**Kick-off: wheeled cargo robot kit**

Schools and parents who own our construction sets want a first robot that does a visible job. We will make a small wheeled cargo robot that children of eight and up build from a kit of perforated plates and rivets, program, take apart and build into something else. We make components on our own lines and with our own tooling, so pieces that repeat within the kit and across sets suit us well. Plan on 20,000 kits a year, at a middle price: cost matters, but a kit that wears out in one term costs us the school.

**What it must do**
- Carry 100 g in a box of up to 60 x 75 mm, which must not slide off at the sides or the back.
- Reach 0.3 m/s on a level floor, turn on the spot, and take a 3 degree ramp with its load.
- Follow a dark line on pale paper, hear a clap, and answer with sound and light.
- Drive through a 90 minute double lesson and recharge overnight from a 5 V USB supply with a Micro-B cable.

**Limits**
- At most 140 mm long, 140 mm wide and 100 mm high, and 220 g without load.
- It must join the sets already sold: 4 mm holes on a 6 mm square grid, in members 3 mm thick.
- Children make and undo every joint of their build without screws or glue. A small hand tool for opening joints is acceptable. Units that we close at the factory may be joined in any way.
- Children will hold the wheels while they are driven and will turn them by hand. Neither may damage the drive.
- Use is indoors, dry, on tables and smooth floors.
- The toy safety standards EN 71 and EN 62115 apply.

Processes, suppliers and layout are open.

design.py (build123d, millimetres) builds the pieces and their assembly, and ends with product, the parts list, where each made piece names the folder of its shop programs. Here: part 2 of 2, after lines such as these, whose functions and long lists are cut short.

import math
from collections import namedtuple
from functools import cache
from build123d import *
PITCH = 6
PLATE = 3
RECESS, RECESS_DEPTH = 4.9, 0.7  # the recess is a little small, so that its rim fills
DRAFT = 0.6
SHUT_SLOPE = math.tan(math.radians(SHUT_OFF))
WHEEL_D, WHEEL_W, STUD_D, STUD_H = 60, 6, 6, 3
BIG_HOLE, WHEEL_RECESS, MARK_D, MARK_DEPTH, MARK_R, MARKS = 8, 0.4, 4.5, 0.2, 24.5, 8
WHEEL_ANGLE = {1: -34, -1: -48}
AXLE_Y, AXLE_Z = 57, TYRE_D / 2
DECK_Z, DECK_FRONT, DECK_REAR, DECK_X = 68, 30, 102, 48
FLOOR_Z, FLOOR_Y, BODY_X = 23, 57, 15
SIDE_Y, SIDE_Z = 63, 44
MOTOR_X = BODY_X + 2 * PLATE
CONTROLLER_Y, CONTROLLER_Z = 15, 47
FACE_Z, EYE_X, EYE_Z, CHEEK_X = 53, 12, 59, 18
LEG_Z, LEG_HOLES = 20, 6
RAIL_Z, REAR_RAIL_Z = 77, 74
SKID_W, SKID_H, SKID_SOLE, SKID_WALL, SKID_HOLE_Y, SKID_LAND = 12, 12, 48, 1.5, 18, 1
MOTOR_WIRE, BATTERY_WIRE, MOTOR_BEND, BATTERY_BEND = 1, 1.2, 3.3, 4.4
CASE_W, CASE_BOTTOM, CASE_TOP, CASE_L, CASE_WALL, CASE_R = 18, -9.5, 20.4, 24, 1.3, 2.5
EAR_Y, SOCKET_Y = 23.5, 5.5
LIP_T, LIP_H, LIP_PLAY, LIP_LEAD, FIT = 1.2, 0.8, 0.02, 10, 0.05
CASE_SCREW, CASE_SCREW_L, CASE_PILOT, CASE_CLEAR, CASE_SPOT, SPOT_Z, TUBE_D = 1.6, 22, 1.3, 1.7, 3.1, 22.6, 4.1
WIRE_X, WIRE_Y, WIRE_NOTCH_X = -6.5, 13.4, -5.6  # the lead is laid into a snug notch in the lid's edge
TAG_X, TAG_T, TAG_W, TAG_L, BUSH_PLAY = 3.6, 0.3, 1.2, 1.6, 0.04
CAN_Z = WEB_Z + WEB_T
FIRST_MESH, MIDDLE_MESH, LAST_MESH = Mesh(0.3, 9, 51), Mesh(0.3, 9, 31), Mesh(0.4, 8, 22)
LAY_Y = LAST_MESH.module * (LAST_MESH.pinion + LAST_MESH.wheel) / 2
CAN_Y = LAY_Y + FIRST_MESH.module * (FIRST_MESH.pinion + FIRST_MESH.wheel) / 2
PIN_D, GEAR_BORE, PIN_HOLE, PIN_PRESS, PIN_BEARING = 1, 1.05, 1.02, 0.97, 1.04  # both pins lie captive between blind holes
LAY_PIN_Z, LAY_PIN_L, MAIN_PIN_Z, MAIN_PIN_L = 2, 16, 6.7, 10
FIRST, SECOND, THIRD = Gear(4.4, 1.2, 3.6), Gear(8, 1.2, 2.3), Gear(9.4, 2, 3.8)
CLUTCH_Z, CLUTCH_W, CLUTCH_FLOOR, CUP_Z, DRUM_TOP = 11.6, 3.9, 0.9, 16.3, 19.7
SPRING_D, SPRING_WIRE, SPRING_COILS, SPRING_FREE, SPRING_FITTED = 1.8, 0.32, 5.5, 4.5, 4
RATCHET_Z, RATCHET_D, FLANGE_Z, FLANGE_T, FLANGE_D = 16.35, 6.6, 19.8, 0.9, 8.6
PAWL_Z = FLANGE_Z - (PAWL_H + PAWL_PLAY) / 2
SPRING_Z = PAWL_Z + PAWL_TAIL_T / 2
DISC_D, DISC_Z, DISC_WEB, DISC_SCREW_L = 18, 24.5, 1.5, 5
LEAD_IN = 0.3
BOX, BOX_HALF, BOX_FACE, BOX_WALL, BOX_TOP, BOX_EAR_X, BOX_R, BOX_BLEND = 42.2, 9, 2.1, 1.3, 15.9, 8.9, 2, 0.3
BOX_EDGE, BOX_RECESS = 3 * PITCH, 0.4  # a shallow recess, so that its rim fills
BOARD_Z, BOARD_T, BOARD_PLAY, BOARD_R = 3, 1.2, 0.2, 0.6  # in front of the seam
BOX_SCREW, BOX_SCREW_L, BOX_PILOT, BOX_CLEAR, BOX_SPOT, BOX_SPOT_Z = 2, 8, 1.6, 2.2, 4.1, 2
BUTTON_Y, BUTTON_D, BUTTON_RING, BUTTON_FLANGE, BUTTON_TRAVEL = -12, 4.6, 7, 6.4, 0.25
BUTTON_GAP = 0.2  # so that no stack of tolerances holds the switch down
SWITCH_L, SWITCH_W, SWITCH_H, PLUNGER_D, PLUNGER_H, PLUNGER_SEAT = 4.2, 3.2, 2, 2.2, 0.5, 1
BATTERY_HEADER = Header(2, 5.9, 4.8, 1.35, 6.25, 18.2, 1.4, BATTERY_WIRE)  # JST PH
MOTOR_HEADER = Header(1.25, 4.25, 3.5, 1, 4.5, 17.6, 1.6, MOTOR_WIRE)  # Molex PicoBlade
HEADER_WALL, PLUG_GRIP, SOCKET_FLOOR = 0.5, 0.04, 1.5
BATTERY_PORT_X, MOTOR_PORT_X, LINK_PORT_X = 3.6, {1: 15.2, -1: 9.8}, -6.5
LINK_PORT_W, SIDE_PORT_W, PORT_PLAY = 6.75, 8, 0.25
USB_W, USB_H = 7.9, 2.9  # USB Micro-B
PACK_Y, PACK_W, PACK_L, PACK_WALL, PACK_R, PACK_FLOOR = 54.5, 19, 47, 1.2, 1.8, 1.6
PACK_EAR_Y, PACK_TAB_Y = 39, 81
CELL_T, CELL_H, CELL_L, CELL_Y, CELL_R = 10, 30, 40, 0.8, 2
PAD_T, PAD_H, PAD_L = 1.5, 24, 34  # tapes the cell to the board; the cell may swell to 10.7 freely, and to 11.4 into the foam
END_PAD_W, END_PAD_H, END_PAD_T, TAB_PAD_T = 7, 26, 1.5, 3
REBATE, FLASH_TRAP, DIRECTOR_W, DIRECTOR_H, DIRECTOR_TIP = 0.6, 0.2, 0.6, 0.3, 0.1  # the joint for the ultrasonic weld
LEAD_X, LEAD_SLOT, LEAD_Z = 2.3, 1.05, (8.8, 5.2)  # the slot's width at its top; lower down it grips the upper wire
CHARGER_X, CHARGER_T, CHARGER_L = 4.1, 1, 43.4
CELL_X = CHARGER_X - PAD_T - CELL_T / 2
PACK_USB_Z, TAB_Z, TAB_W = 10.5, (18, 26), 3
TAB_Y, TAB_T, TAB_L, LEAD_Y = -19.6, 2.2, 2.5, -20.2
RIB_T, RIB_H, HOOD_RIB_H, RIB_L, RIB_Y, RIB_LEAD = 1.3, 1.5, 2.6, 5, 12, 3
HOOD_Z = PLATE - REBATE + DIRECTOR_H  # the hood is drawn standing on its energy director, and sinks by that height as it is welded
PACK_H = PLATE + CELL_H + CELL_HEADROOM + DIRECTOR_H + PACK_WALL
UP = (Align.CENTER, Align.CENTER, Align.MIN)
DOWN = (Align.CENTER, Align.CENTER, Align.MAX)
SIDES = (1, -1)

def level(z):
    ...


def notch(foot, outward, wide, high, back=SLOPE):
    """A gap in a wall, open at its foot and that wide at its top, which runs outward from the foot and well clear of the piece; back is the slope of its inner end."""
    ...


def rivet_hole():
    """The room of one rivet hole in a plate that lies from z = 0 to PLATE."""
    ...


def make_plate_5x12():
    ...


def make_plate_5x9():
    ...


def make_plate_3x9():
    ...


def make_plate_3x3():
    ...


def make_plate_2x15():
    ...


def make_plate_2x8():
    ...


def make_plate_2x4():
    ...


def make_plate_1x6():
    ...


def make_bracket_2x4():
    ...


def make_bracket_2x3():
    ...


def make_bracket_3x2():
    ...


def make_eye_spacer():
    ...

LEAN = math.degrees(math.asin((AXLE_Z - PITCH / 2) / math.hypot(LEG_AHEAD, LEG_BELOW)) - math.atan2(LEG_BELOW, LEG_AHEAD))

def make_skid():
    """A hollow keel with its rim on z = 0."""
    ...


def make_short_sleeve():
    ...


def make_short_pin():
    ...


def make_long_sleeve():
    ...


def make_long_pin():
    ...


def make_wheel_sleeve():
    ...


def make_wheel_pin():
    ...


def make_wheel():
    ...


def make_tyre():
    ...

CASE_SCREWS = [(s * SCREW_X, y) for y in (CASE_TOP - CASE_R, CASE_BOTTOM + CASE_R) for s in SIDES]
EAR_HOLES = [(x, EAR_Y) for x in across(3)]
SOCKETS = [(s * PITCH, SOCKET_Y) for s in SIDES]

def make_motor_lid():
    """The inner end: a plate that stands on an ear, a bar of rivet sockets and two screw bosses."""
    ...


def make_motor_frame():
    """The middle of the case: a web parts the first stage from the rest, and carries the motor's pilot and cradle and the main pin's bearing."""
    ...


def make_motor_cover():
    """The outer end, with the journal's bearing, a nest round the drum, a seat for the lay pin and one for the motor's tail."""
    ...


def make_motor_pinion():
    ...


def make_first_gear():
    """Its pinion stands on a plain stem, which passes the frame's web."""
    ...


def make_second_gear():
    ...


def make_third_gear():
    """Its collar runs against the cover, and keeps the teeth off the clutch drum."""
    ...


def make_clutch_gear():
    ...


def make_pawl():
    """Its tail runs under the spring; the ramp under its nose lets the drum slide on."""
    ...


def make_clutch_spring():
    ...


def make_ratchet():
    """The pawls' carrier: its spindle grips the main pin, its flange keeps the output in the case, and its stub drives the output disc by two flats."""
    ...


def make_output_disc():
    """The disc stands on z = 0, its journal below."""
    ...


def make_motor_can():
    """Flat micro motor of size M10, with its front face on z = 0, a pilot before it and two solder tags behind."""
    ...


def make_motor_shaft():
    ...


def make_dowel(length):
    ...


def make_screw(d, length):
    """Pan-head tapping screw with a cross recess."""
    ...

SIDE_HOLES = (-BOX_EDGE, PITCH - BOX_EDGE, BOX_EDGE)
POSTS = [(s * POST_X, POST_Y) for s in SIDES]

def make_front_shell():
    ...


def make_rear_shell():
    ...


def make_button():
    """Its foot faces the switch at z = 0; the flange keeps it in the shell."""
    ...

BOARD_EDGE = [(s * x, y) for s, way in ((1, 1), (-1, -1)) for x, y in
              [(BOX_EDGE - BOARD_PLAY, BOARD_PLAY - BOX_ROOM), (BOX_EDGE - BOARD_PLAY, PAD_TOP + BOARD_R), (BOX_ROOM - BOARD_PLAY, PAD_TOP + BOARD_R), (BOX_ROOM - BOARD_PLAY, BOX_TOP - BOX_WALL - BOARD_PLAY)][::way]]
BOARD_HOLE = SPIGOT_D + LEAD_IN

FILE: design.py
def make_main_board():
    """Seen from the rear."""
    with BuildPart() as part:
        with BuildSketch() as outline:
            Polygon(*BOARD_EDGE, align=None)
            fillet(outline.vertices(), BOARD_R)
            with Locations(*POSTS):
                Circle(BOARD_HOLE / 2, mode=Mode.SUBTRACT)
        extrude(amount=BOARD_T)
    return part.part


def make_switch():
    with BuildPart() as part:
        Box(SWITCH_L, SWITCH_W, SWITCH_H, align=UP)
        with Locations((0, 0, SWITCH_H)):
            Cylinder(PLUNGER_D / 2 + FIT, PLUNGER_SEAT + BUTTON_TRAVEL, align=DOWN, mode=Mode.SUBTRACT)
    return part.part


def make_plunger():
    with BuildPart() as part:
        with Locations((0, 0, SWITCH_H - PLUNGER_SEAT)):
            Cylinder(PLUNGER_D / 2, PLUNGER_SEAT + PLUNGER_H, align=UP)
    return part.part


def plug_section(header, play=0):
    """Seen along the wires, with the key that lets it in one way only."""
    with BuildSketch() as section:
        with Locations((0, header.height / 2)):
            Rectangle(header.width - 2 * HEADER_WALL + play, header.height - 2 * HEADER_WALL + play)
        with Locations((0, header.height - HEADER_WALL / 2)):
            Rectangle(header.pitch + play, HEADER_WALL + play)
    return section.sketch


def make_socket(header):
    """Right-angle header that lies on z = 0, with its mouth at y = 0."""
    with BuildPart() as part:
        Box(header.width, header.back + header.front, header.height, align=(Align.CENTER, Align.MAX, Align.MIN))
        with BuildSketch(Plane.XZ):
            add(plug_section(header))
        extrude(amount=header.front - SOCKET_FLOOR, mode=Mode.SUBTRACT)
    return part.part


def make_plug(header):
    with BuildPart() as part:
        with BuildSketch(Plane.XZ):
            add(plug_section(header, PLUG_GRIP))
        extrude(amount=header.front - SOCKET_FLOOR)
        with Locations((0, 0, header.height / 2)):
            Box(header.width, header.plug, header.height - HEADER_WALL, align=(Align.CENTER, Align.MIN, Align.CENTER))
        with Locations(*[(s * header.pitch / 2, header.plug, header.height / 2) for s in SIDES]):
            Box(header.wire, 2 * HEADER_WALL, header.wire + 4 * FIT, mode=Mode.SUBTRACT)
    return part.part


# Battery unit

PACK_EARS = [(s * 2 * PITCH, PACK_EAR_Y - PACK_Y) for s in SIDES]
PACK_TABS = [(s * PITCH, PACK_TAB_Y - PACK_Y) for s in SIDES]
PACK_END = PACK_L / 2 - PACK_WALL
PACK_USB_X = CHARGER_X + CHARGER_T + USB_H / 2
USB_NOTCH = Vector(PACK_USB_X - (USB_H + PORT_PLAY) / 2, PACK_L / 2 - PACK_R, PACK_USB_Z + USB_W / 2 + PORT_PLAY + DIRECTOR_H)  # its inner, upper corner
USB_POST_TOP = PACK_USB_Z - USB_W / 2 - PORT_PLAY - LEAD_IN


def charger_ribs():
    """Two pairs of ribs that hold an edge of the board."""
    with BuildSketch() as ribs:
        with Locations(*[(CHARGER_X + CHARGER_T / 2 + t * (CHARGER_T / 2 + 2 * FIT + RIB_T / 2), s * RIB_Y) for s in SIDES for t in SIDES]):
            Rectangle(RIB_T, RIB_L)
    return ribs.sketch


def pack_outline(inset=0):
    with BuildSketch() as outline:
        RectangleRounded(PACK_W - 2 * inset, PACK_L - 2 * inset, PACK_R - inset)
    return outline.sketch


def weld_rebate():
    """A step round the floor that locates the hood, on whose ledge the hood's energy director melts."""
    with BuildPart() as rebate:
        with BuildSketch(level(PLATE - REBATE)):
            add(pack_outline(-FLASH_TRAP))
            add(pack_outline(PACK_WALL + FIT), mode=Mode.SUBTRACT)
        extrude(amount=REBATE)
    return rebate.part


def make_battery_base():
    """A flat floor that stands on two ears and a tab, clear of the rivet heads below."""
    with BuildPart() as part:
        with BuildSketch(level(PLATE - PACK_FLOOR)):
            add(pack_outline())
        extrude(amount=PACK_FLOOR)
        with BuildSketch():
            with Locations((0, PACK_EARS[0][1])):
                SlotOverall(5 * PITCH, PITCH)
                Rectangle(PACK_W - 4 * PACK_WALL, PITCH, mode=Mode.SUBTRACT)
            with Locations((0, PACK_TABS[0][1] - PACK_R / 2)):
                RectangleRounded(3 * PITCH, PITCH + PACK_R, PACK_R)
        extrude(amount=PLATE)
        with Locations(*PACK_EARS, *PACK_TABS, (0, PACK_TABS[0][1])):
            add(rivet_hole(), mode=Mode.SUBTRACT)
        add(weld_rebate(), mode=Mode.SUBTRACT)
        with BuildSketch(level(PLATE)):
            add(charger_ribs())
        extrude(amount=RIB_H, taper=RIB_LEAD)
        with BuildSketch(level(PLATE - REBATE)):  # a post that closes the hood's notch under the USB inlet
            add(pack_outline())
            add(pack_outline(PACK_WALL + 2 * FIT), mode=Mode.SUBTRACT)
            flare = (USB_NOTCH.Z - USB_POST_TOP) * SHUT_SLOPE - PORT_PLAY
            with Locations((USB_NOTCH.X - flare, USB_NOTCH.Y - flare)):
                Rectangle(PITCH, PITCH, align=(Align.MIN, Align.MIN), mode=Mode.INTERSECT)
        extrude(amount=USB_POST_TOP - PLATE + REBATE, taper=DRAFT)
    return part.part


def hood_form(inset=0):
    """The hood's outside, or less its wall the room: the inside corners are rounded with half the wall, the outside ones with one wall more."""
    with BuildPart() as form:
        with BuildSketch(level(HOOD_Z)):
            Rectangle(PACK_W - 2 * inset, PACK_L - 2 * inset)
        extrude(amount=PACK_H - inset - HOOD_Z, taper=DRAFT)
        fillet(form.edges().group_by(Axis.Z)[1] + form.edges().group_by(Axis.Z)[2], PACK_R - inset)
    return form.part


def hood_notches():
    """Both are open at the rim: one takes out the corner at the USB inlet, the other passes the lead."""
    foot = PLATE - REBATE
    high = USB_NOTCH.Z - foot
    return [notch((USB_NOTCH.X + PITCH / 2, USB_NOTCH.Y - high * SHUT_SLOPE, foot), (0, 1), PITCH, high, SHUT_SLOPE),
            notch((LEAD_X, PACK_R - PACK_L / 2, foot), (0, -1), LEAD_SLOT, LEAD_Z[0] + BATTERY_WIRE + DIRECTOR_H - foot)]


def make_battery_hood():
    ceiling, slope = PACK_H - PACK_WALL, math.degrees(math.atan((DIRECTOR_W - DIRECTOR_TIP) / 2 / DIRECTOR_H))
    with BuildPart() as part:
        add(hood_form())
        add(hood_form(PACK_WALL), mode=Mode.SUBTRACT)
        with BuildSketch(level(HOOD_Z)):  # the energy director
            add(pack_outline((PACK_WALL - DIRECTOR_W) / 2))
        extrude(amount=DIRECTOR_H, dir=(0, 0, -1), taper=slope)
        with BuildSketch(level(HOOD_Z)):
            add(pack_outline((PACK_WALL + DIRECTOR_W) / 2))
        extrude(amount=DIRECTOR_H, dir=(0, 0, -1), taper=-slope, mode=Mode.SUBTRACT)
        with BuildSketch(level(ceiling)):
            add(charger_ribs())
        extrude(amount=HOOD_RIB_H, dir=(0, 0, -1), taper=RIB_LEAD)
        add(hood_notches(), mode=Mode.SUBTRACT)
    return part.part


def make_cell():
    """Pouch cell of size 103040, whose two tabs are bent over to the board."""
    with BuildPart() as part:
        with Locations((CELL_X, CELL_Y, PLATE)):
            Box(CELL_T, CELL_L, CELL_H, align=UP)
        fillet(part.edges().filter_by(Axis.Y), CELL_R)
        for z in TAB_Z:
            with Locations((CHARGER_X, TAB_Y, z)):
                Box(TAB_T, TAB_L, TAB_W, align=(Align.MAX, Align.CENTER, Align.CENTER))
    return part.part


def make_cell_pad():
    with BuildPart() as part:
        with Locations((CHARGER_X, CELL_Y, PLATE + CELL_H / 2)):
            Box(PAD_T, PAD_L, PAD_H, align=(Align.MAX, Align.CENTER, Align.CENTER))
    return part.part


def make_end_pad(thick):
    """Cushions an end of the cell, on which it stands at y = 0."""
    with BuildPart() as part:
        Box(END_PAD_W, thick, END_PAD_H, align=(Align.CENTER, Align.MIN, Align.CENTER))
    return part.part


def make_charger_board():
    with BuildPart() as part:
        with BuildSketch():
            RectangleRounded(CHARGER_L, CELL_H, BOARD_R)
        extrude(amount=CHARGER_T)
    return part.part


# Where things go

X, Y, Z = Vector(1, 0, 0), Vector(0, 1, 0), Vector(0, 0, 1)

STANCE = Pos(0, AXLE_Y, AXLE_Z) * Rot(LEAN, 0, 0) * Pos(0, -AXLE_Y, -AXLE_Z)


def put(x, y, z, x_dir=X, z_dir=Z):
    return STANCE * Plane((x, y, z), x_dir=x_dir, z_dir=z_dir).location


def point(x, y, z, frame=STANCE):
    return list((frame * Pos(x, y, z)).position)


def way(direction, frame=STANCE):
    return list((frame * Pos(Vector(direction).normalized())).position - frame.position)


def drive(side, y=0, z=0, turn=0):
    """A place in the gear motor of that side."""
    return put(side * MOTOR_X, AXLE_Y, AXLE_Z, side * Y, side * X) * Pos(0, y, z) * Rot(0, 0, turn)


FIRST_STAGE, STAGE, LAST_STAGE = (mesh.wheel / mesh.pinion for mesh in (FIRST_MESH, MIDDLE_MESH, LAST_MESH))
HUB_Z = DISC_Z + PLATE
WHEEL_Z = HUB_Z + PLATE


def output(side, z):
    return drive(side, 0, z, WHEEL_ANGLE[side])


def geared(side, y, z, ratio):
    return drive(side, y, z, WHEEL_ANGLE[side] * ratio)


FRONT = put(0, CONTROLLER_Y, CONTROLLER_Z, X, -Y)
REAR = put(0, CONTROLLER_Y, CONTROLLER_Z, -X, Y)
PACK = put(0, PACK_Y, FLOOR_Z + 2 * PLATE)
SWITCH = FRONT * Pos(0, BUTTON_Y, BOARD_Z)
FACE_Y, BACK_Y = CONTROLLER_Y - BOX_HALF, CONTROLLER_Y + BOX_HALF
BEARER_Z, POST_Z = DECK_Z - 2 * PLATE, DECK_Z - 3 * PLATE
DECK_Y, EDGE_Y = (DECK_FRONT + DECK_REAR) / 2, DECK_REAR - 7.5 * PITCH
BLUE_Y = (DECK_FRONT + 2.5 * PITCH, DECK_REAR - 2.5 * PITCH)
POST_YS = (DECK_FRONT + PITCH, DECK_REAR - PITCH)
FLOOR_BRACKET_Y = (FLOOR_Y - PITCH, FLOOR_Y + 3 * PITCH)
HANGER_X, HANGER_Y = MOTOR_X + CASE_L - PLATE, AXLE_Y + PITCH
FLOOR_TOP = FLOOR_Z + PLATE


def port(x, header):
    return REAR * Pos(-x, header.mouth, BOARD_T - BOARD_Z)


# Each rivet: its kind, where its head enters (Z out of the hole, X along its barbs), and the copies that it passes.
Rivet = namedtuple("Rivet", "kind place stack")
HANDS = ((1, 1), (-1, 2))  # side, and the number of that side's copies
RIVETS = {
    "skid": [Rivet("White", put(0, FLOOR_Y + s * SKID_HOLE_Y, FLOOR_TOP), ["Floor plate-1", "Skid-1"]) for s in SIDES],
    "floor": [*[Rivet("White", put(s * PITCH, y, FLOOR_TOP + PLATE), [f"Floor bracket-{n + k}", "Floor plate-1"])
                for s, n in HANDS for k, y in ((0, FLOOR_BRACKET_Y[0] - PITCH), (0, FLOOR_BRACKET_Y[0] + PITCH), (2, FLOOR_BRACKET_Y[1] - PITCH))],
              *[Rivet("White", put(s * PITCH, PACK_EAR_Y - PITCH, FLOOR_TOP + PLATE), [f"Controller mount-{n}", "Floor plate-1"]) for s, n in HANDS]],
    **{f"side {n}": [Rivet("Grey long", put(s * MOTOR_X, y, FLOOR_TOP + PITCH, Y, s * X), [f"Side plate-{n}", f"Body plate-{n}", f"Floor bracket-{n + k}"])
                     for k, y in ((0, FLOOR_BRACKET_Y[0] - PITCH), (2, FLOOR_BRACKET_Y[1] + PITCH))] for s, n in HANDS},
    **{f"hanger {n}": [Rivet("Black", drive(s) * Pos(s * x, EAR_Y, CASE_L), [f"Motor cover-{n}", f"Deck hanger-{n}"]) for x in (0, PITCH)] for s, n in HANDS},
    **{f"motor {n}": [*[Rivet("Grey long", put(s * BODY_X, AXLE_Y + x, AXLE_Z + y, Z, -s * X), [f"Body plate-{n}", f"Side plate-{n}", f"Motor lid-{n}"]) for x, y in SOCKETS],
                      *[Rivet("Green", put(s * (BODY_X + PLATE), AXLE_Y + x, AXLE_Z + y, Y, -s * X), [f"Side plate-{n}", f"Motor lid-{n}"]) for x, y in EAR_HOLES[::2]]] for s, n in HANDS},
    "eyes": [Rivet("Black", put(s * EYE_X, FACE_Y - 2 * PLATE, EYE_Z, X, -Y), [f"Eye spacer-{n}", "Face plate-1"]) for s, n in HANDS],
    "face": [Rivet("Yellow", put(s * CHEEK_X, FACE_Y - PLATE, FACE_Z, Z, -Y), ["Face plate-1", "Front shell-1"]) for s in SIDES],
    **{f"leg {n}": [Rivet("Black", put(s * (BOX / 2 + PLATE), CONTROLLER_Y, CONTROLLER_Z + y, Y, s * X), [f"Leg-{n}", "Front shell-1"]) for y in SIDE_HOLES[:2]] for s, n in HANDS},
    "back": [Rivet("Black", put(s * BOX_EDGE, BACK_Y + PLATE, CONTROLLER_Z + y, Z, Y), [f"Back plate-{n}", "Rear shell-1"]) for s, n in HANDS for y in (-PITCH, 0)],
    "controller": [Rivet("Black", put(s * 2 * PITCH, BACK_Y + 2 * PLATE, CONTROLLER_Z + y, X, Y), [f"Controller mount-{n}", f"Back plate-{n}"]) for s, n in HANDS for y in (-PITCH, 0)],
    "battery ears": [Rivet("Grey long", put(x, PACK_EAR_Y, FLOOR_Z, Y, -Z), ["Floor plate-1", f"Controller mount-{n}", "Battery base-1"]) for n, (x, _) in enumerate(PACK_EARS, 1)],
    "battery tab": [Rivet("Grey long", PACK * Pos(x, y, PLATE), ["Battery base-1", f"Floor bracket-{n}", "Floor plate-1"]) for n, (x, y) in enumerate(PACK_TABS, 3)],
    "deck": [*[Rivet("Blue", put(s * 4.5 * PITCH, y, DECK_Z), [f"Deck plate-{k}", f"Bearer plate-{n}"]) for s, n in HANDS for k, y in enumerate(BLUE_Y, 1)],
             *[Rivet("Yellow", put(s * 3.5 * PITCH, DECK_Y - PITCH / 2, DECK_Z), ["Deck strip-1", f"Bearer plate-{n}"]) for s, n in HANDS]],
    "posts": [*[Rivet("White long", put(s * (DECK_X - x * PITCH), y + t * dy * PITCH, DECK_Z), [f"Deck edge-{n}", f"Bearer plate-{n}", f"{post}-{n}"])
                for s, n in HANDS for post, y, t in zip(("Front post", "Rear post"), POST_YS, SIDES) for x, dy in ((1.5, -0.5), (0.5, 0.5))],
              *[Rivet("Blue", put(s * 1.5 * PITCH, DECK_REAR - 1.5 * PITCH, DECK_Z), ["Deck plate-2", f"Rail bracket-{n}"]) for s, n in HANDS]],
    **{f"rail {n}": [Rivet(kind, put(s * (DECK_X + PLATE), y - PITCH / 2, RAIL_Z + PITCH / 2, Y, s * X), [f"{post}-{n}", f"Side rail-{n}"])
                     for kind, post, y in zip(("White", "Black"), ("Front post", "Rear post"), POST_YS)] for s, n in HANDS},
    "rear rail": [Rivet("White", put(s * 2.5 * PITCH, DECK_REAR + PLATE, REAR_RAIL_Z + PITCH / 2, Z if s > 0 else X, Y), [f"Rail bracket-{n}", "Rear rail-1"]) for s, n in HANDS],
    "hangers": [Rivet("Green", put(s * (HANGER_X - 1.5 * PITCH), HANGER_Y + y, BEARER_Z + PLATE), [f"Bearer plate-{n}", f"Deck hanger-{n}"]) for s, n in HANDS for y in (0, PITCH)],
    **{f"hub {n}": [Rivet("White", output(s, WHEEL_Z) * Pos(t * PITCH, 0), [f"Hub plate-{n}", f"Output disc-{n}"]) for t in SIDES] for s, n in HANDS},
    **{f"wheel {n}": [Rivet("Wheel", output(s, WHEEL_Z + STUD_H + WHEEL_W - WHEEL_RECESS + RECESS_DEPTH) * Pos(t * PITCH, t * PITCH), [f"Wheel-{n}", f"Hub plate-{n}"]) for t in SIDES] for s, n in HANDS},
}
ALL_RIVETS = [rivet for stage in RIVETS.values() for rivet in stage]


def seats(kind):
    return [rivet.place * Pos(0, 0, -RECESS_DEPTH) for rivet in ALL_RIVETS if rivet.kind == kind]


def copy_of(rivet, half):
    return f"{rivet.kind} {half}-{[id(r) for r in ALL_RIVETS if r.kind == rivet.kind].index(id(rivet)) + 1}"


def riveting(stage):
    """Two steps of assembly: the sleeves go in, then their pins, which in the kit come captive in them, half raised"""
    rivets = RIVETS[stage]
    return [{"put": [copy_of(r, half) for r in rivets], "from": way(Z, rivets[0].place), "travel": 15} for half in ("sleeve", "pin")]


def step(copies, direction=None, travel=20, frame=STANCE):
    return {"put": copies.split(", "), **({"from": way(direction, frame), "travel": travel} if direction else {})}


def motor_steps(side, n):
    frame, screws = drive(side), ", ".join(f"Case screw-{4 * n - k}" for k in range(4))
    return [{"group": f"motor {n}", "steps": [step(f"Motor-{n}, Motor shaft-{n}"), step(f"Motor pinion-{n}", -Z, 5, frame)]},
            {"group": f"lid {n}", "steps": [step(f"Motor lid-{n}"), step(f"Lay pin-{n}", Z, 5, frame), step(f"First gear-{n}", Z, 22, frame)]},
            {"group": f"clutch {n}", "steps": [step(f"Ratchet-{n}"), step(f"Main pin-{n}", -Z, 5, frame),  # pressed in with the flange on an anvil
                                               step(f"Clutch spring-{n}", X, 8, output(side, 0)),
                                               step(f"Pawl-{2 * n - 1}", X, 5, output(side, 0)), step(f"Pawl-{2 * n}", -X, 5, output(side, 0)),
                                               step(f"Clutch gear-{n}", -Z, 15, frame)]},
            {"group": f"drive {n}", "steps": [
                step(f"Motor frame-{n}"), step(f"@motor {n}", Z, 22, frame), step(f"@lid {n}", -Z, 22, frame),
                *[step(f"{copy}-{n}", Z, 18, frame) for copy in ("Second gear", "Third gear")],
                step(f"@clutch {n}", Z, 18, frame),  # its pin slides through the second gear, which is held in mesh by its rim, and into the web's bearing
                step(f"Motor cover-{n}", Z, 10, frame), step(screws, Z, 26, frame),
                step(f"Output disc-{n}", Z, 10, frame), step(f"Disc screw-{n}", Z, 10, frame),
                step(f"Deck hanger-{n}", Z, 15), *riveting(f"hanger {n}")]}]


def wire(d, pole, *stations):
    return {"d": d, "finish": "#55555a plastic" if pole > 0 else "black plastic",
            "through": [["chassis", point(*at, frame), way(heading, frame)] for frame, at, heading in stations]}


# Each lead arches over the controller's top, and drops behind it in a layer of its own.
Loop = namedtuple("Loop", "crown drop_x drop_y")
MOTOR_LOOPS = {1: Loop((3.5, 18.3, 73.8), -7, 25), -1: Loop((1.8, 21.2, 71.7), -4.5, 28.1)}
BATTERY_LOOP = Loop((3.2, 19.4, 69.8), 1.4, 26.6)
DROP_Z, PASS_X, PASS_Z, CORNER_Y, CORNER_Z, PAIR = 64, 13, 56.5, 35, 50.5, 1.3
CROSS_Y, CROSS_Z, SOLDER_Z = 11.7, 21, 20.3


def motor_wire(side, pole):
    """From its plug over the controller's top, down behind it, round the side plate, and in through the lid's notch and the web's window.
    The right motor is turned half round, so its lead first crosses the lid; the wire to the far tag crosses behind the motor's tail."""
    plug, case, loop = port(MOTOR_PORT_X[side], MOTOR_HEADER), drive(side), MOTOR_LOOPS[side]
    out, upper, lying = pole * PAIR / 2, -side * pole, MOTOR_WIRE / 2 + 2 * FIT
    heading = Vector(loop.drop_x - MOTOR_PORT_X[side], loop.drop_y - CONTROLLER_Y).normalized()
    y, tag = WIRE_Y + upper * MOTOR_WIRE / 2, TAG_X + TAG_T / 2
    to_tag = [(case, (WIRE_X, y, SOLDER_Z - MOTOR_BEND), Z), (case, (-tag, CAN_Y - FIT, SOLDER_Z), (1, 0.4, 0.2))] if upper > 0 else [
        (case, (WIRE_X, y, CROSS_Z - MOTOR_BEND), Z), (case, (WIRE_X + MOTOR_BEND, CROSS_Y + LEAD_IN, CROSS_Z), (1, -0.2, 0)),
        (case, (tag - MOTOR_BEND, CROSS_Y, CROSS_Z), X), (case, (tag, CAN_Y - FIT, SOLDER_Z), (0, 1, -0.2))]
    return wire(MOTOR_WIRE, pole,
                (plug, (-pole * MOTOR_HEADER.pitch / 2, MOTOR_HEADER.plug - HEADER_WALL, MOTOR_HEADER.height / 2), Y),
                (STANCE, Vector(loop.crown) + Z * out, heading),
                (STANCE, (loop.drop_x - out, loop.drop_y, DROP_Z), -Z),
                (STANCE, (side * PASS_X, loop.drop_y, PASS_Z - side * out), side * X),
                (STANCE, (side * (MOTOR_X + MOTOR_WIRE), CORNER_Y, CORNER_Z - side * out), (0, 1, -0.5)),
                *[(case, (CASE_W / 2, y, lying), -X)] * (side < 0),
                (case, (WIRE_X - side * MOTOR_BEND, y, lying), side * X),
                (case, (WIRE_X, y, lying + MOTOR_BEND), Z),
                *to_tag)


def battery_wire(pole):
    """From its plug over the controller's top, down between the two mounts and in through the hood's slot.
    Plus, the grey wire, joins pin 1 of the header to the charger board's upper pad; minus joins pin 2 to the lower one."""
    plug, loop, out, z = port(BATTERY_PORT_X, BATTERY_HEADER), BATTERY_LOOP, -pole * (BATTERY_WIRE + LEAD_IN) / 2, LEAD_Z[pole < 0]
    return wire(BATTERY_WIRE, pole,
                (plug, (pole * BATTERY_HEADER.pitch / 2, BATTERY_HEADER.plug - HEADER_WALL, BATTERY_HEADER.height / 2), Y),
                (STANCE, Vector(loop.crown) + X * out, Y),
                (STANCE, (loop.drop_x + out, loop.drop_y, DROP_Z), -Z),
                (PACK, (loop.drop_x + out, -PACK_L / 2 - BATTERY_BEND, z + BATTERY_BEND), -Z),
                (PACK, (LEAD_X, -PACK_L / 2, z), Y),
                (PACK, (LEAD_X, -PACK_END, z), Y),
                (PACK, (CHARGER_X - BATTERY_WIRE / 2, LEAD_Y, z), (1, 1, 0)))


YELLOW, BLUE, GREEN, WHITE, BLACK, GREY = (f"{colour} plastic" for colour in ("#fcc03c", "#0a74d6", "#a8cc1e", "#f4f4f4", "#18181c", "#a4a8ae"))
SMOKE, CLEAR_SMOKE = "#262120 translucent plastic", "#1c100a clear plastic"  # one tinted resin, which looks clear only in the motor frame's thin walls
RIVET_KINDS = {"Yellow": ("short", YELLOW), "Blue": ("short", BLUE), "Green": ("short", GREEN), "White": ("short", WHITE), "Black": ("short", BLACK),
               "White long": ("long", WHITE), "Grey long": ("long", GREY), "Wheel": ("wheel", "#dfe1e0 plastic")}


def made(folder, finish, material="ABS"):
    return {"folder": folder, "material": material, "finish": finish}


if __name__ == "__main__":
    plate_5x12, plate_5x9, plate_3x9, plate_3x3 = make_plate_5x12(), make_plate_5x9(), make_plate_3x9(), make_plate_3x3()
    plate_2x15, plate_2x8, plate_2x4, plate_1x6 = make_plate_2x15(), make_plate_2x8(), make_plate_2x4(), make_plate_1x6()
    bracket_2x4, bracket_2x3, bracket_3x2 = make_bracket_2x4(), make_bracket_2x3(), make_bracket_3x2()
    short_sleeve, long_sleeve, wheel_sleeve = make_short_sleeve(), make_long_sleeve(), make_wheel_sleeve()
    short_pin, long_pin, wheel_pin = make_short_pin(), make_long_pin(), make_wheel_pin()
    eye_spacer, wheel, tyre = make_eye_spacer(), make_wheel(), make_tyre()
    motor_lid, motor_frame, motor_cover, motor_can, motor_shaft = make_motor_lid(), make_motor_frame(), make_motor_cover(), make_motor_can(), make_motor_shaft()
    motor_pinion, first_gear, second_gear, third_gear = make_motor_pinion(), make_first_gear(), make_second_gear(), make_third_gear()
    clutch_gear, ratchet, output_disc = make_clutch_gear(), make_ratchet(), make_output_disc()
    pawl, clutch_spring = make_pawl(), make_clutch_spring()
    lay_pin, main_pin = make_dowel(LAY_PIN_L), make_dowel(MAIN_PIN_L)
    case_screw, disc_screw, shell_screw = make_screw(CASE_SCREW, CASE_SCREW_L), make_screw(CASE_SCREW, DISC_SCREW_L), make_screw(BOX_SCREW, BOX_SCREW_L)
    motor_socket, motor_plug = make_socket(MOTOR_HEADER), make_plug(MOTOR_HEADER)

    assembly = Compound(children=[
        put(0, FLOOR_Y, FLOOR_Z, Y) * plate_5x9,  # Floor plate-1
        put(0, FLOOR_Y, FLOOR_Z, X, -Z) * make_skid(),  # Skid-1
        *[put(s * BODY_X, y, FLOOR_TOP, -s * X) * bracket_3x2 for y in FLOOR_BRACKET_Y for s in SIDES],  # Floor bracket
        *[put(s * BODY_X, FLOOR_Y, FLOOR_Z + 1.5 * PITCH, Y, s * X) * plate_3x9 for s in SIDES],  # Body plate
        *[put(s * (BODY_X + PLATE), SIDE_Y, SIDE_Z, Y, s * X) * plate_5x9 for s in SIDES],  # Side plate

        *[put(s * 1.5 * PITCH, BACK_Y + PLATE, FLOOR_TOP, Z, Y) * bracket_2x4 for s in SIDES],  # Controller mount
        *[put(s * 2.5 * PITCH, BACK_Y, FLOOR_TOP + 2 * PITCH, Z, Y) * plate_2x4 for s in SIDES],  # Back plate
        put(0, FACE_Y, FACE_Z, X, -Y) * plate_5x9,  # Face plate-1
        *[put(s * EYE_X, FACE_Y - PLATE, EYE_Z, X, -Y) * eye_spacer for s in SIDES],  # Eye spacer
        *[put(s * BOX / 2, CONTROLLER_Y, LEG_Z, Z, s * X) * plate_1x6 for s in SIDES],  # Leg
        *[put(s * HANGER_X, HANGER_Y, BEARER_Z, -s * X, -Z) * bracket_3x2 for s in SIDES],  # Deck hanger
        *[put(s * (DECK_X - 2.5 * PITCH), DECK_Y, BEARER_Z, Y) * plate_5x12 for s in SIDES],  # Bearer plate
        *[put(0, y, DECK_Z - PLATE, -s * X) * plate_5x12 for s, y in zip(SIDES, BLUE_Y)],  # Deck plate
        put(0, DECK_Y, DECK_Z - PLATE) * plate_2x8,  # Deck strip-1
        *[put(s * (DECK_X - PITCH), EDGE_Y, DECK_Z - PLATE, Y) * plate_2x15 for s in SIDES],  # Deck edge
        *[put(s * (DECK_X + PLATE), POST_YS[0], POST_Z, Z, -s * X) * bracket_2x4 for s in SIDES],  # Front post
        *[put(s * (DECK_X + PLATE), POST_YS[1], POST_Z, Z, -s * X) * bracket_2x4 for s in SIDES],  # Rear post
        *[put(s * DECK_X, EDGE_Y, RAIL_Z, Y, -s * X) * plate_2x15 for s in SIDES],  # Side rail
        *[put(s * 2 * PITCH, DECK_REAR + PLATE, BEARER_Z, Z, -Y) * bracket_2x3 for s in SIDES],  # Rail bracket
        put(0, DECK_REAR, REAR_RAIL_Z, X, -Y) * plate_2x8,  # Rear rail-1
        *[drive(s) * motor_lid for s in SIDES],  # Motor lid
        *[drive(s) * motor_frame for s in SIDES],  # Motor frame
        *[drive(s) * motor_cover for s in SIDES],  # Motor cover
        *[drive(s) * Pos(x, y, SPOT_Z) * case_screw for s in SIDES for x, y in CASE_SCREWS],  # Case screw
        *[drive(s, CAN_Y, CAN_Z) * motor_can for s in SIDES],  # Motor
        *[drive(s, CAN_Y, CAN_Z) * motor_shaft for s in SIDES],  # Motor shaft
        *[drive(s, LAY_Y, LAY_PIN_Z) * lay_pin for s in SIDES],  # Lay pin
        *[output(s, MAIN_PIN_Z) * main_pin for s in SIDES],  # Main pin
        *[geared(s, CAN_Y, FIRST.z, FIRST_STAGE * STAGE**2 * LAST_STAGE) * motor_pinion for s in SIDES],  # Motor pinion
        *[geared(s, LAY_Y, FIRST.z, -STAGE**2 * LAST_STAGE) * first_gear for s in SIDES],  # First gear
        *[geared(s, 0, SECOND.z, STAGE * LAST_STAGE) * second_gear for s in SIDES],  # Second gear
        *[geared(s, LAY_Y, THIRD.z, -LAST_STAGE) * third_gear for s in SIDES],  # Third gear
        *[output(s, CLUTCH_Z) * clutch_gear for s in SIDES],  # Clutch gear
        *[output(s, RATCHET_Z) * ratchet for s in SIDES],  # Ratchet
        *[output(s, PAWL_Z) * Rot(0, 0, turn) * pawl for s in SIDES for turn in (0, 180)],  # Pawl
        *[output(s, SPRING_Z) * Pos(-SPRING_FITTED / 2, 0) * Rot(0, 90, 0) * clutch_spring for s in SIDES],  # Clutch spring
        *[output(s, DISC_Z) * output_disc for s in SIDES],  # Output disc
        *[output(s, DISC_Z + DISC_WEB) * disc_screw for s in SIDES],  # Disc screw
        *[output(s, HUB_Z) * plate_3x3 for s in SIDES],  # Hub plate
        *[output(s, WHEEL_Z) * wheel for s in SIDES],  # Wheel
        *[output(s, WHEEL_Z + STUD_H + WHEEL_W / 2) * tyre for s in SIDES],  # Tyre
        FRONT * make_front_shell(),  # Front shell-1
        REAR * make_rear_shell(),  # Rear shell-1
        REAR * Pos(0, 0, -BOARD_Z) * make_main_board(),  # Main board-1
        *[REAR * Pos(x, y, BOX_SPOT_Z) * shell_screw for x, y in POSTS],  # Shell screw
        SWITCH * make_switch(),  # Start switch-1
        SWITCH * make_plunger(),  # Switch plunger-1
        SWITCH * Pos(0, 0, SWITCH_H + PLUNGER_H + BUTTON_GAP) * make_button(),  # Start button-1
        *[port(MOTOR_PORT_X[s], MOTOR_HEADER) * motor_socket for s in SIDES],  # Motor socket
        *[port(MOTOR_PORT_X[s], MOTOR_HEADER) * motor_plug for s in SIDES],  # Motor plug
        port(BATTERY_PORT_X, BATTERY_HEADER) * make_socket(BATTERY_HEADER),  # Battery socket-1
        port(BATTERY_PORT_X, BATTERY_HEADER) * make_plug(BATTERY_HEADER),  # Battery plug-1
        PACK * make_battery_base(),  # Battery base-1
        PACK * make_battery_hood(),  # Battery hood-1
        PACK * make_cell(),  # Cell-1
        PACK * make_cell_pad(),  # Cell pad-1
        PACK * Pos(CELL_X, CELL_Y + CELL_L / 2, PLATE + CELL_H / 2) * make_end_pad(END_PAD_T),  # End pad-1
        PACK * Pos(CELL_X, CELL_Y - CELL_L / 2 - TAB_PAD_T, PLATE + CELL_H / 2) * make_end_pad(TAB_PAD_T),  # Tab pad-1
        PACK * Plane((CHARGER_X, 0, PLATE + CELL_H / 2), x_dir=Y, z_dir=X).location * make_charger_board(),  # Charger board-1
        *[seat * short_sleeve for seat in seats("Yellow")],  # Yellow sleeve
        *[seat * short_pin for seat in seats("Yellow")],  # Yellow pin
        *[seat * short_sleeve for seat in seats("Blue")],  # Blue sleeve
        *[seat * short_pin for seat in seats("Blue")],  # Blue pin
        *[seat * short_sleeve for seat in seats("Green")],  # Green sleeve
        *[seat * short_pin for seat in seats("Green")],  # Green pin
        *[seat * short_sleeve for seat in seats("White")],  # White sleeve
        *[seat * short_pin for seat in seats("White")],  # White pin
        *[seat * short_sleeve for seat in seats("Black")],  # Black sleeve
        *[seat * short_pin for seat in seats("Black")],  # Black pin
        *[seat * long_sleeve for seat in seats("White long")],  # White long sleeve
        *[seat * long_pin for seat in seats("White long")],  # White long pin
        *[seat * long_sleeve for seat in seats("Grey long")],  # Grey long sleeve
        *[seat * long_pin for seat in seats("Grey long")],  # Grey long pin
        *[seat * wheel_sleeve for seat in seats("Wheel")],  # Wheel sleeve
        *[seat * wheel_pin for seat in seats("Wheel")],  # Wheel pin
    ])

    MOTOR = "DC motor M10, 10 x 8 x 12, 3.7 V, 20000 rpm, stall 0.4 mN m at 0.3 A, 4 mm pilot, knurled shaft, suppressed by a ring varistor on its commutator"
    TACT = "tactile switch PTS810, 12 V 50 mA, with its own spring"
    NAMES = {1: "left", -1: "right"}
    TRAIN = (("third gear", LAY_Y), ("second gear", 0), ("first gear", LAY_Y), ("rotor", CAN_Y))

    product = {
        "name": "Two-wheeled cargo robot from a plate-and-rivet kit",
        "yearly": 20000,
        "pieces": {
            "Floor plate": made("plate_5x9", WHITE), "Side plate": made("plate_5x9", GREEN), "Face plate": made("plate_5x9", YELLOW),
            "Bearer plate": made("plate_5x12", GREEN), "Deck plate": made("plate_5x12", BLUE),
            "Deck edge": made("plate_2x15", WHITE), "Side rail": made("plate_2x15", BLACK),
            "Deck strip": made("plate_2x8", YELLOW), "Rear rail": made("plate_2x8", BLACK),
            "Body plate": made("plate_3x9", WHITE), "Back plate": made("plate_2x4", BLACK), "Hub plate": made("plate_3x3", GREY), "Leg": made("plate_1x6", BLACK),
            "Front post": made("bracket_2x4", WHITE), "Rear post": made("bracket_2x4", BLACK), "Controller mount": made("bracket_2x4", WHITE),
            "Rail bracket": made("bracket_2x3", WHITE), "Floor bracket": made("bracket_3x2", WHITE), "Deck hanger": made("bracket_3x2", BLACK),
            "Eye spacer": made("eye_spacer", WHITE), "Skid": made("skid", WHITE),
            "Wheel": made("wheel", BLACK), "Tyre": made("tyre", "black rubber", "rubber NR"),
            # Only the two legs of a sleeve are springy
            **{f"{kind} sleeve": made(f"{size}_sleeve", finish, "PA6") | {"flexible": True} for kind, (size, finish) in RIVET_KINDS.items()},
            **{f"{kind} pin": made(f"{size}_pin", finish, "PA6") for kind, (size, finish) in RIVET_KINDS.items()},
            "Motor lid": made("motor_lid", SMOKE, "PC"), "Motor frame": made("motor_frame", CLEAR_SMOKE, "PC"), "Motor cover": made("motor_cover", SMOKE, "PC"),
            "Motor pinion": made("motor_pinion", WHITE, "PA6"), "First gear": made("first_gear", BLACK, "PA6"),
            "Second gear": made("second_gear", WHITE, "PA6"), "Third gear": made("third_gear", BLACK, "PA6"),
            "Clutch gear": made("clutch_gear", BLACK, "acetal (POM)"), "Ratchet": made("ratchet", WHITE, "acetal (POM)"),
            "Pawl": made("pawl", WHITE, "PA6"), "Clutch spring": made("clutch_spring", "steel", "spring steel"),
            "Output disc": made("output_disc", GREY, "acetal (POM)"),
            "Motor": {"bought": MOTOR, "finish": "zinc steel", "material": "steel", "grams": 3.9},
            "Motor shaft": {"bought": MOTOR, "finish": "steel", "material": "steel", "grams": 0.09},
            "Lay pin": {"bought": f"gear axle {PIN_D} x {LAY_PIN_L}, hardened and ground", "finish": "steel", "material": "steel", "grams": 0.09},
            "Main pin": {"bought": f"gear axle {PIN_D} x {MAIN_PIN_L}, hardened and ground", "finish": "steel", "material": "steel", "grams": 0.06},
            "Case screw": {"bought": f"TAPPING {CASE_SCREW}x{CASE_SCREW_L}", "finish": "blackened steel"},
            "Disc screw": {"bought": f"TAPPING {CASE_SCREW}x{DISC_SCREW_L}"},
            "Shell screw": {"bought": f"TAPPING {BOX_SCREW}x{BOX_SCREW_L}", "finish": "blackened steel"},
            "Front shell": made("front_shell", SMOKE, "PC"), "Rear shell": made("rear_shell", SMOKE, "PC"),
            "Start button": made("button", "#303034 plastic"), "Main board": made("main_board", "black plastic", "FR4"),
            "Start switch": {"bought": TACT, "finish": "steel", "material": "PA6", "grams": 0.06},
            "Switch plunger": {"bought": TACT, "finish": BLACK, "material": "PA6", "grams": 0.01},
            "Motor socket": {"bought": "header of the PicoBlade 53048 type, 2 pins, 1 A", "finish": BLACK, "material": "PA6", "grams": 0.1},
            "Motor plug": {"bought": "plug of the PicoBlade 51021 type, 2 pins, 1 A, crimped on its lead", "finish": BLACK, "material": "PA6", "grams": 0.05},
            "Battery socket": {"bought": "header JST S2B-PH-K, 2 pins, 2 A", "finish": WHITE, "material": "PA6", "grams": 0.2},
            "Battery plug": {"bought": "plug JST PHR-2, 2 pins, 2 A, crimped on its lead", "finish": WHITE, "material": "PA6", "grams": 0.1},
            "Battery base": made("battery_base", SMOKE, "PC"), "Battery hood": made("battery_hood", SMOKE, "PC"),
            "Charger board": made("charger_board", "green plastic", "FR4"),
            "Cell": {"bought": "lithium-ion pouch cell 103040, 3.7 V 1300 mAh", "finish": "aluminium", "material": "aluminium", "grams": 24},
            "Cell pad": {"bought": f"double-sided foam tape {PAD_T} x {PAD_H} x {PAD_L}", "finish": "black foam", "material": "foam", "grams": 0.15},
            **{name: {"bought": f"self-adhesive foam pad {thick} x {END_PAD_W} x {END_PAD_H}", "finish": "black foam", "material": "foam", "grams": grams}
               for name, thick, grams in (("End pad", END_PAD_T, 0.04), ("Tab pad", TAB_PAD_T, 0.08))},
        },
        "bodies": {
            "chassis": ["Floor plate-1"],
            # The clutch gear turns with its wheel only until the pawls let go
            **{f"{NAMES[s]} wheel": [*(f"{piece}-{n}" for piece in ("Main pin", "Clutch gear", "Ratchet", "Clutch spring", "Output disc", "Disc screw", "Hub plate", "Wheel", "Tyre")),
                                     f"Pawl-{2 * n - 1}", f"Pawl-{2 * n}",
                                     *(copy_of(r, half) for r in RIVETS[f"hub {n}"] + RIVETS[f"wheel {n}"] for half in ("sleeve", "pin"))] for s, n in HANDS},
            **{f"{NAMES[s]} {gear}": [f"{gear.capitalize()}-{n}"] for s, n in HANDS for gear, _ in TRAIN[:3]},
            **{f"{NAMES[s]} rotor": [f"Motor shaft-{n}", f"Motor pinion-{n}"] for s, n in HANDS},
            "start button": ["Start button-1"], "switch": ["Switch plunger-1"],
        },
        "joins": [
            *[[copy_of(r, "sleeve"), r.stack[-1], "snap"] for r in ALL_RIVETS],  # it holds the whole stack between head and barbs
            *[[copy_of(r, "sleeve"), copy_of(r, "pin"), "snap"] for r in ALL_RIVETS],  # the legs' lips close over the bead
            *[[f"{a}-{n}", f"{b}-{n}", "press"] for _, n in HANDS for a, b in
              (("Tyre", "Wheel"), ("Motor pinion", "Motor shaft"), ("Main pin", "Ratchet"), ("Motor plug", "Motor socket"))],
            ["Battery plug-1", "Battery socket-1", "press"],
            *[[copy, "Main board-1", "solder"] for copy in ("Motor socket-1", "Motor socket-2", "Battery socket-1", "Start switch-1")],
            ["Cell-1", "Charger board-1", "solder"], ["Cell pad-1", "Charger board-1", "glue"],
            *[[pad, "Cell-1", "glue"] for pad in ("Cell pad-1", "End pad-1", "Tab pad-1")],
            ["Battery hood-1", "Battery base-1", "weld"],  # ultrasonic, with the horn on the base's thin floor
        ],
        "joints": [
            *[{"name": f"{NAMES[s]} {part}", "type": "hinge", "on": "chassis", "moves": f"{NAMES[s]} {part}", "at": point(0, y, CLUTCH_Z, drive(s)), "axis": way(X)}
              for s in SIDES for part, y in (("wheel", 0), *TRAIN)],
            {"name": "start button", "type": "slide", "on": "chassis", "moves": "start button", "at": point(0, 0, SWITCH_H, SWITCH), "axis": way(Y),
             "range": [0, BUTTON_GAP + BUTTON_TRAVEL], "holds_by": "hand"},
            {"name": "switch", "type": "slide", "on": "chassis", "moves": "switch", "at": point(0, 0, SWITCH_H, SWITCH), "axis": way(Y), "range": [0, BUTTON_TRAVEL]},
        ],
        "stops": [{"joint": "start button", "at": 0, "between": ["Start button-1", "Front shell-1"]},
                  {"joint": "switch", "at": BUTTON_TRAVEL, "between": ["Switch plunger-1", "Start switch-1"]}],
        "followers": [{"joint": "switch", "between": ["Switch plunger-1", "Start button-1"], "toward": -1}],
        "couples": [{"follows": f"{NAMES[s]} {follows}", "drive": f"{NAMES[s]} {leads}", "ratio": -ratio, "between": [f"{pinion}-{n}", f"{wheel}-{n}"]}
                    for s, n in HANDS for follows, leads, ratio, pinion, wheel in (
                        ("third gear", "wheel", LAST_STAGE, "Third gear", "Clutch gear"), ("second gear", "third gear", STAGE, "Second gear", "Third gear"),
                        ("first gear", "second gear", STAGE, "First gear", "Second gear"), ("rotor", "first gear", FIRST_STAGE, "Motor pinion", "First gear"))],
        # 0.4 mN m at stall through 185:1 at 60 % gives 44 mN m, of which the clutch passes 39; 20000 rpm gives 108 rpm, or 0.37 m/s.
        "drives": [{"joint": f"{NAMES[s]} wheel", "by": [f"Motor-{n}", f"Motor shaft-{n}"], "rated": 0.012, "peak": 0.039, "speed": 648} for s, n in HANDS],
        # A clutch spring is pressed down to 3.25 mm while its pawls ride over the notches
        "springs": [{"copy": f"Clutch spring-{n}", **{end: [f"{NAMES[s]} wheel", point(t * SPRING_FITTED / 2, 0, 0, output(s, SPRING_Z))] for end, t in (("from", -1), ("to", 1))}}
                    for s, n in HANDS],
        # It also steers and spins, by unequal wheel speeds, on its sliding legs
        "rolls": {"along": [0, -1, 0], "wheels": [[f"{NAMES[s]} wheel", f"Tyre-{n}"] for s, n in HANDS]},
        "tools": [{"on": "Deck strip-1", "at": point(0, DECK_Y, DECK_Z), "payload_kg": 0.1}],
        "carries": [{"on": ["Deck plate-1", "Deck strip-1", "Deck plate-2"], "newtons": 1}],
        # Cell, 3.7 V: through the charger board's protection and 0.75 A resettable fuse and the battery lead (2 A) to the main board's load switch (4 A); 0.64 A with both motors stalled.
        # USB, 5 V 0.3 A: into the charger board, which charges the cell.
        # Logic, 3.0 V 50 mA: from the load switch or the controller's own USB inlet, through the main board's regulator, to the processor, infrared receivers, microphone, buzzer, lamp and ports.
        # Infrared emitters, 3.7 V 48 mA in pulses: from the load switch, by a transistor on the main board.
        # Each motor, 3.7 V 0.3 A: a DRV8837 bridge (1.8 A) over a shunt, by its own two-wire lead (1 A). The processor ramps each start over 0.4 s,
        # and cuts a motor that draws over 0.18 A for a second. There are no brakes or encoders.
        # The start button, on the main board, closes the load switch, which the processor then holds. Pressed again, it puts both bridges to sleep by its own contact,
        # and the processor lets go, as it does at 3.3 V or when its watchdog runs out. Switched off, the cell gives only the 5 uA of its protection.
        "cables": [*[motor_wire(s, pole) for s in SIDES for pole in SIDES], *[battery_wire(pole) for pole in SIDES]],
        "order": [
            *motor_steps(*HANDS[0]), *motor_steps(*HANDS[1]),
            {"group": "board", "steps": [step("Main board-1"), step("Motor socket-1, Motor socket-2, Battery socket-1", Y), step("Start switch-1, Switch plunger-1", -Y)]},
            {"group": "face", "steps": [step("Face plate-1"), step("Eye spacer-1, Eye spacer-2", -Y), *riveting("eyes")]},
            {"group": "controller", "steps": [
                step("Front shell-1"), step("Start button-1", Y), step("@board", Y), step("Rear shell-1", Y), step("Shell screw-1, Shell screw-2", Y),
                step("Leg-1", X), *riveting("leg 1"), step("Leg-2", -X), *riveting("leg 2"),
                step("@face", -Y), *riveting("face"), step("Back plate-1, Back plate-2", Y), *riveting("back")]},
            {"group": "cell", "steps": [step("Charger board-1"), step("Cell pad-1", -X), step("Cell-1", -X), step("End pad-1", Y), step("Tab pad-1", -Y)]},
            {"group": "battery", "steps": [step("Battery base-1"), step("@cell", Z), step("Battery hood-1", Z, 40)]},
            {"group": "deck", "steps": [
                step("Deck plate-1"), step("Bearer plate-1, Bearer plate-2", -Z), step("Deck plate-2", Z), step("Deck strip-1", Z), *riveting("deck"),
                step("Deck edge-1, Deck edge-2", Z), step("Front post-1, Rear post-1", X), step("Front post-2, Rear post-2", -X),
                step("Rail bracket-1, Rail bracket-2", Y), *riveting("posts"),
                step("Side rail-1, Side rail-2, Rear rail-1", Z), *riveting("rail 1"), *riveting("rail 2"), *riveting("rear rail")]},
            *[{"group": f"wheel {n}", "steps": [step(f"Wheel-{n}"), step(f"Tyre-{n}", s * X, 10)]} for s, n in HANDS],
            step("Floor plate-1"), step("Skid-1", -Z), *riveting("skid"),
            step("Floor bracket-1, Floor bracket-2, Floor bracket-3, Floor bracket-4", Z), step("Controller mount-1, Controller mount-2", Z), *riveting("floor"),
            *[one for s, n in HANDS for one in (step(f"Body plate-{n}", s * X), step(f"Side plate-{n}", s * X), *riveting(f"side {n}"))],
            *[one for s, n in HANDS for one in (step(f"@drive {n}", s * X), *riveting(f"motor {n}"))],
            step("@controller", -Y), *riveting("controller"),
            step("@battery", Z, 45), *riveting("battery ears"), *riveting("battery tab"),
            step("@deck", Z), *riveting("hangers"),
            *[one for s, n in HANDS for one in (step(f"Hub plate-{n}", s * X), *riveting(f"hub {n}"), step(f"@wheel {n}", s * X), *riveting(f"wheel {n}"))],
            step("Motor plug-1, Motor plug-2, Battery plug-1", Z, 10),
        ],
        "show": [{"move": {"start button": BUTTON_GAP + BUTTON_TRAVEL}, "seconds": 0.3}, {"move": {"start button": 0}, "seconds": 0.3},
                 {"move": {"roll": 300}, "seconds": 2.5}, {"move": {"roll": 0}, "seconds": 2.5}],
        "spec": {"grams": 180, "volts": 3.7, "size": [125, 120, 85]},
    }
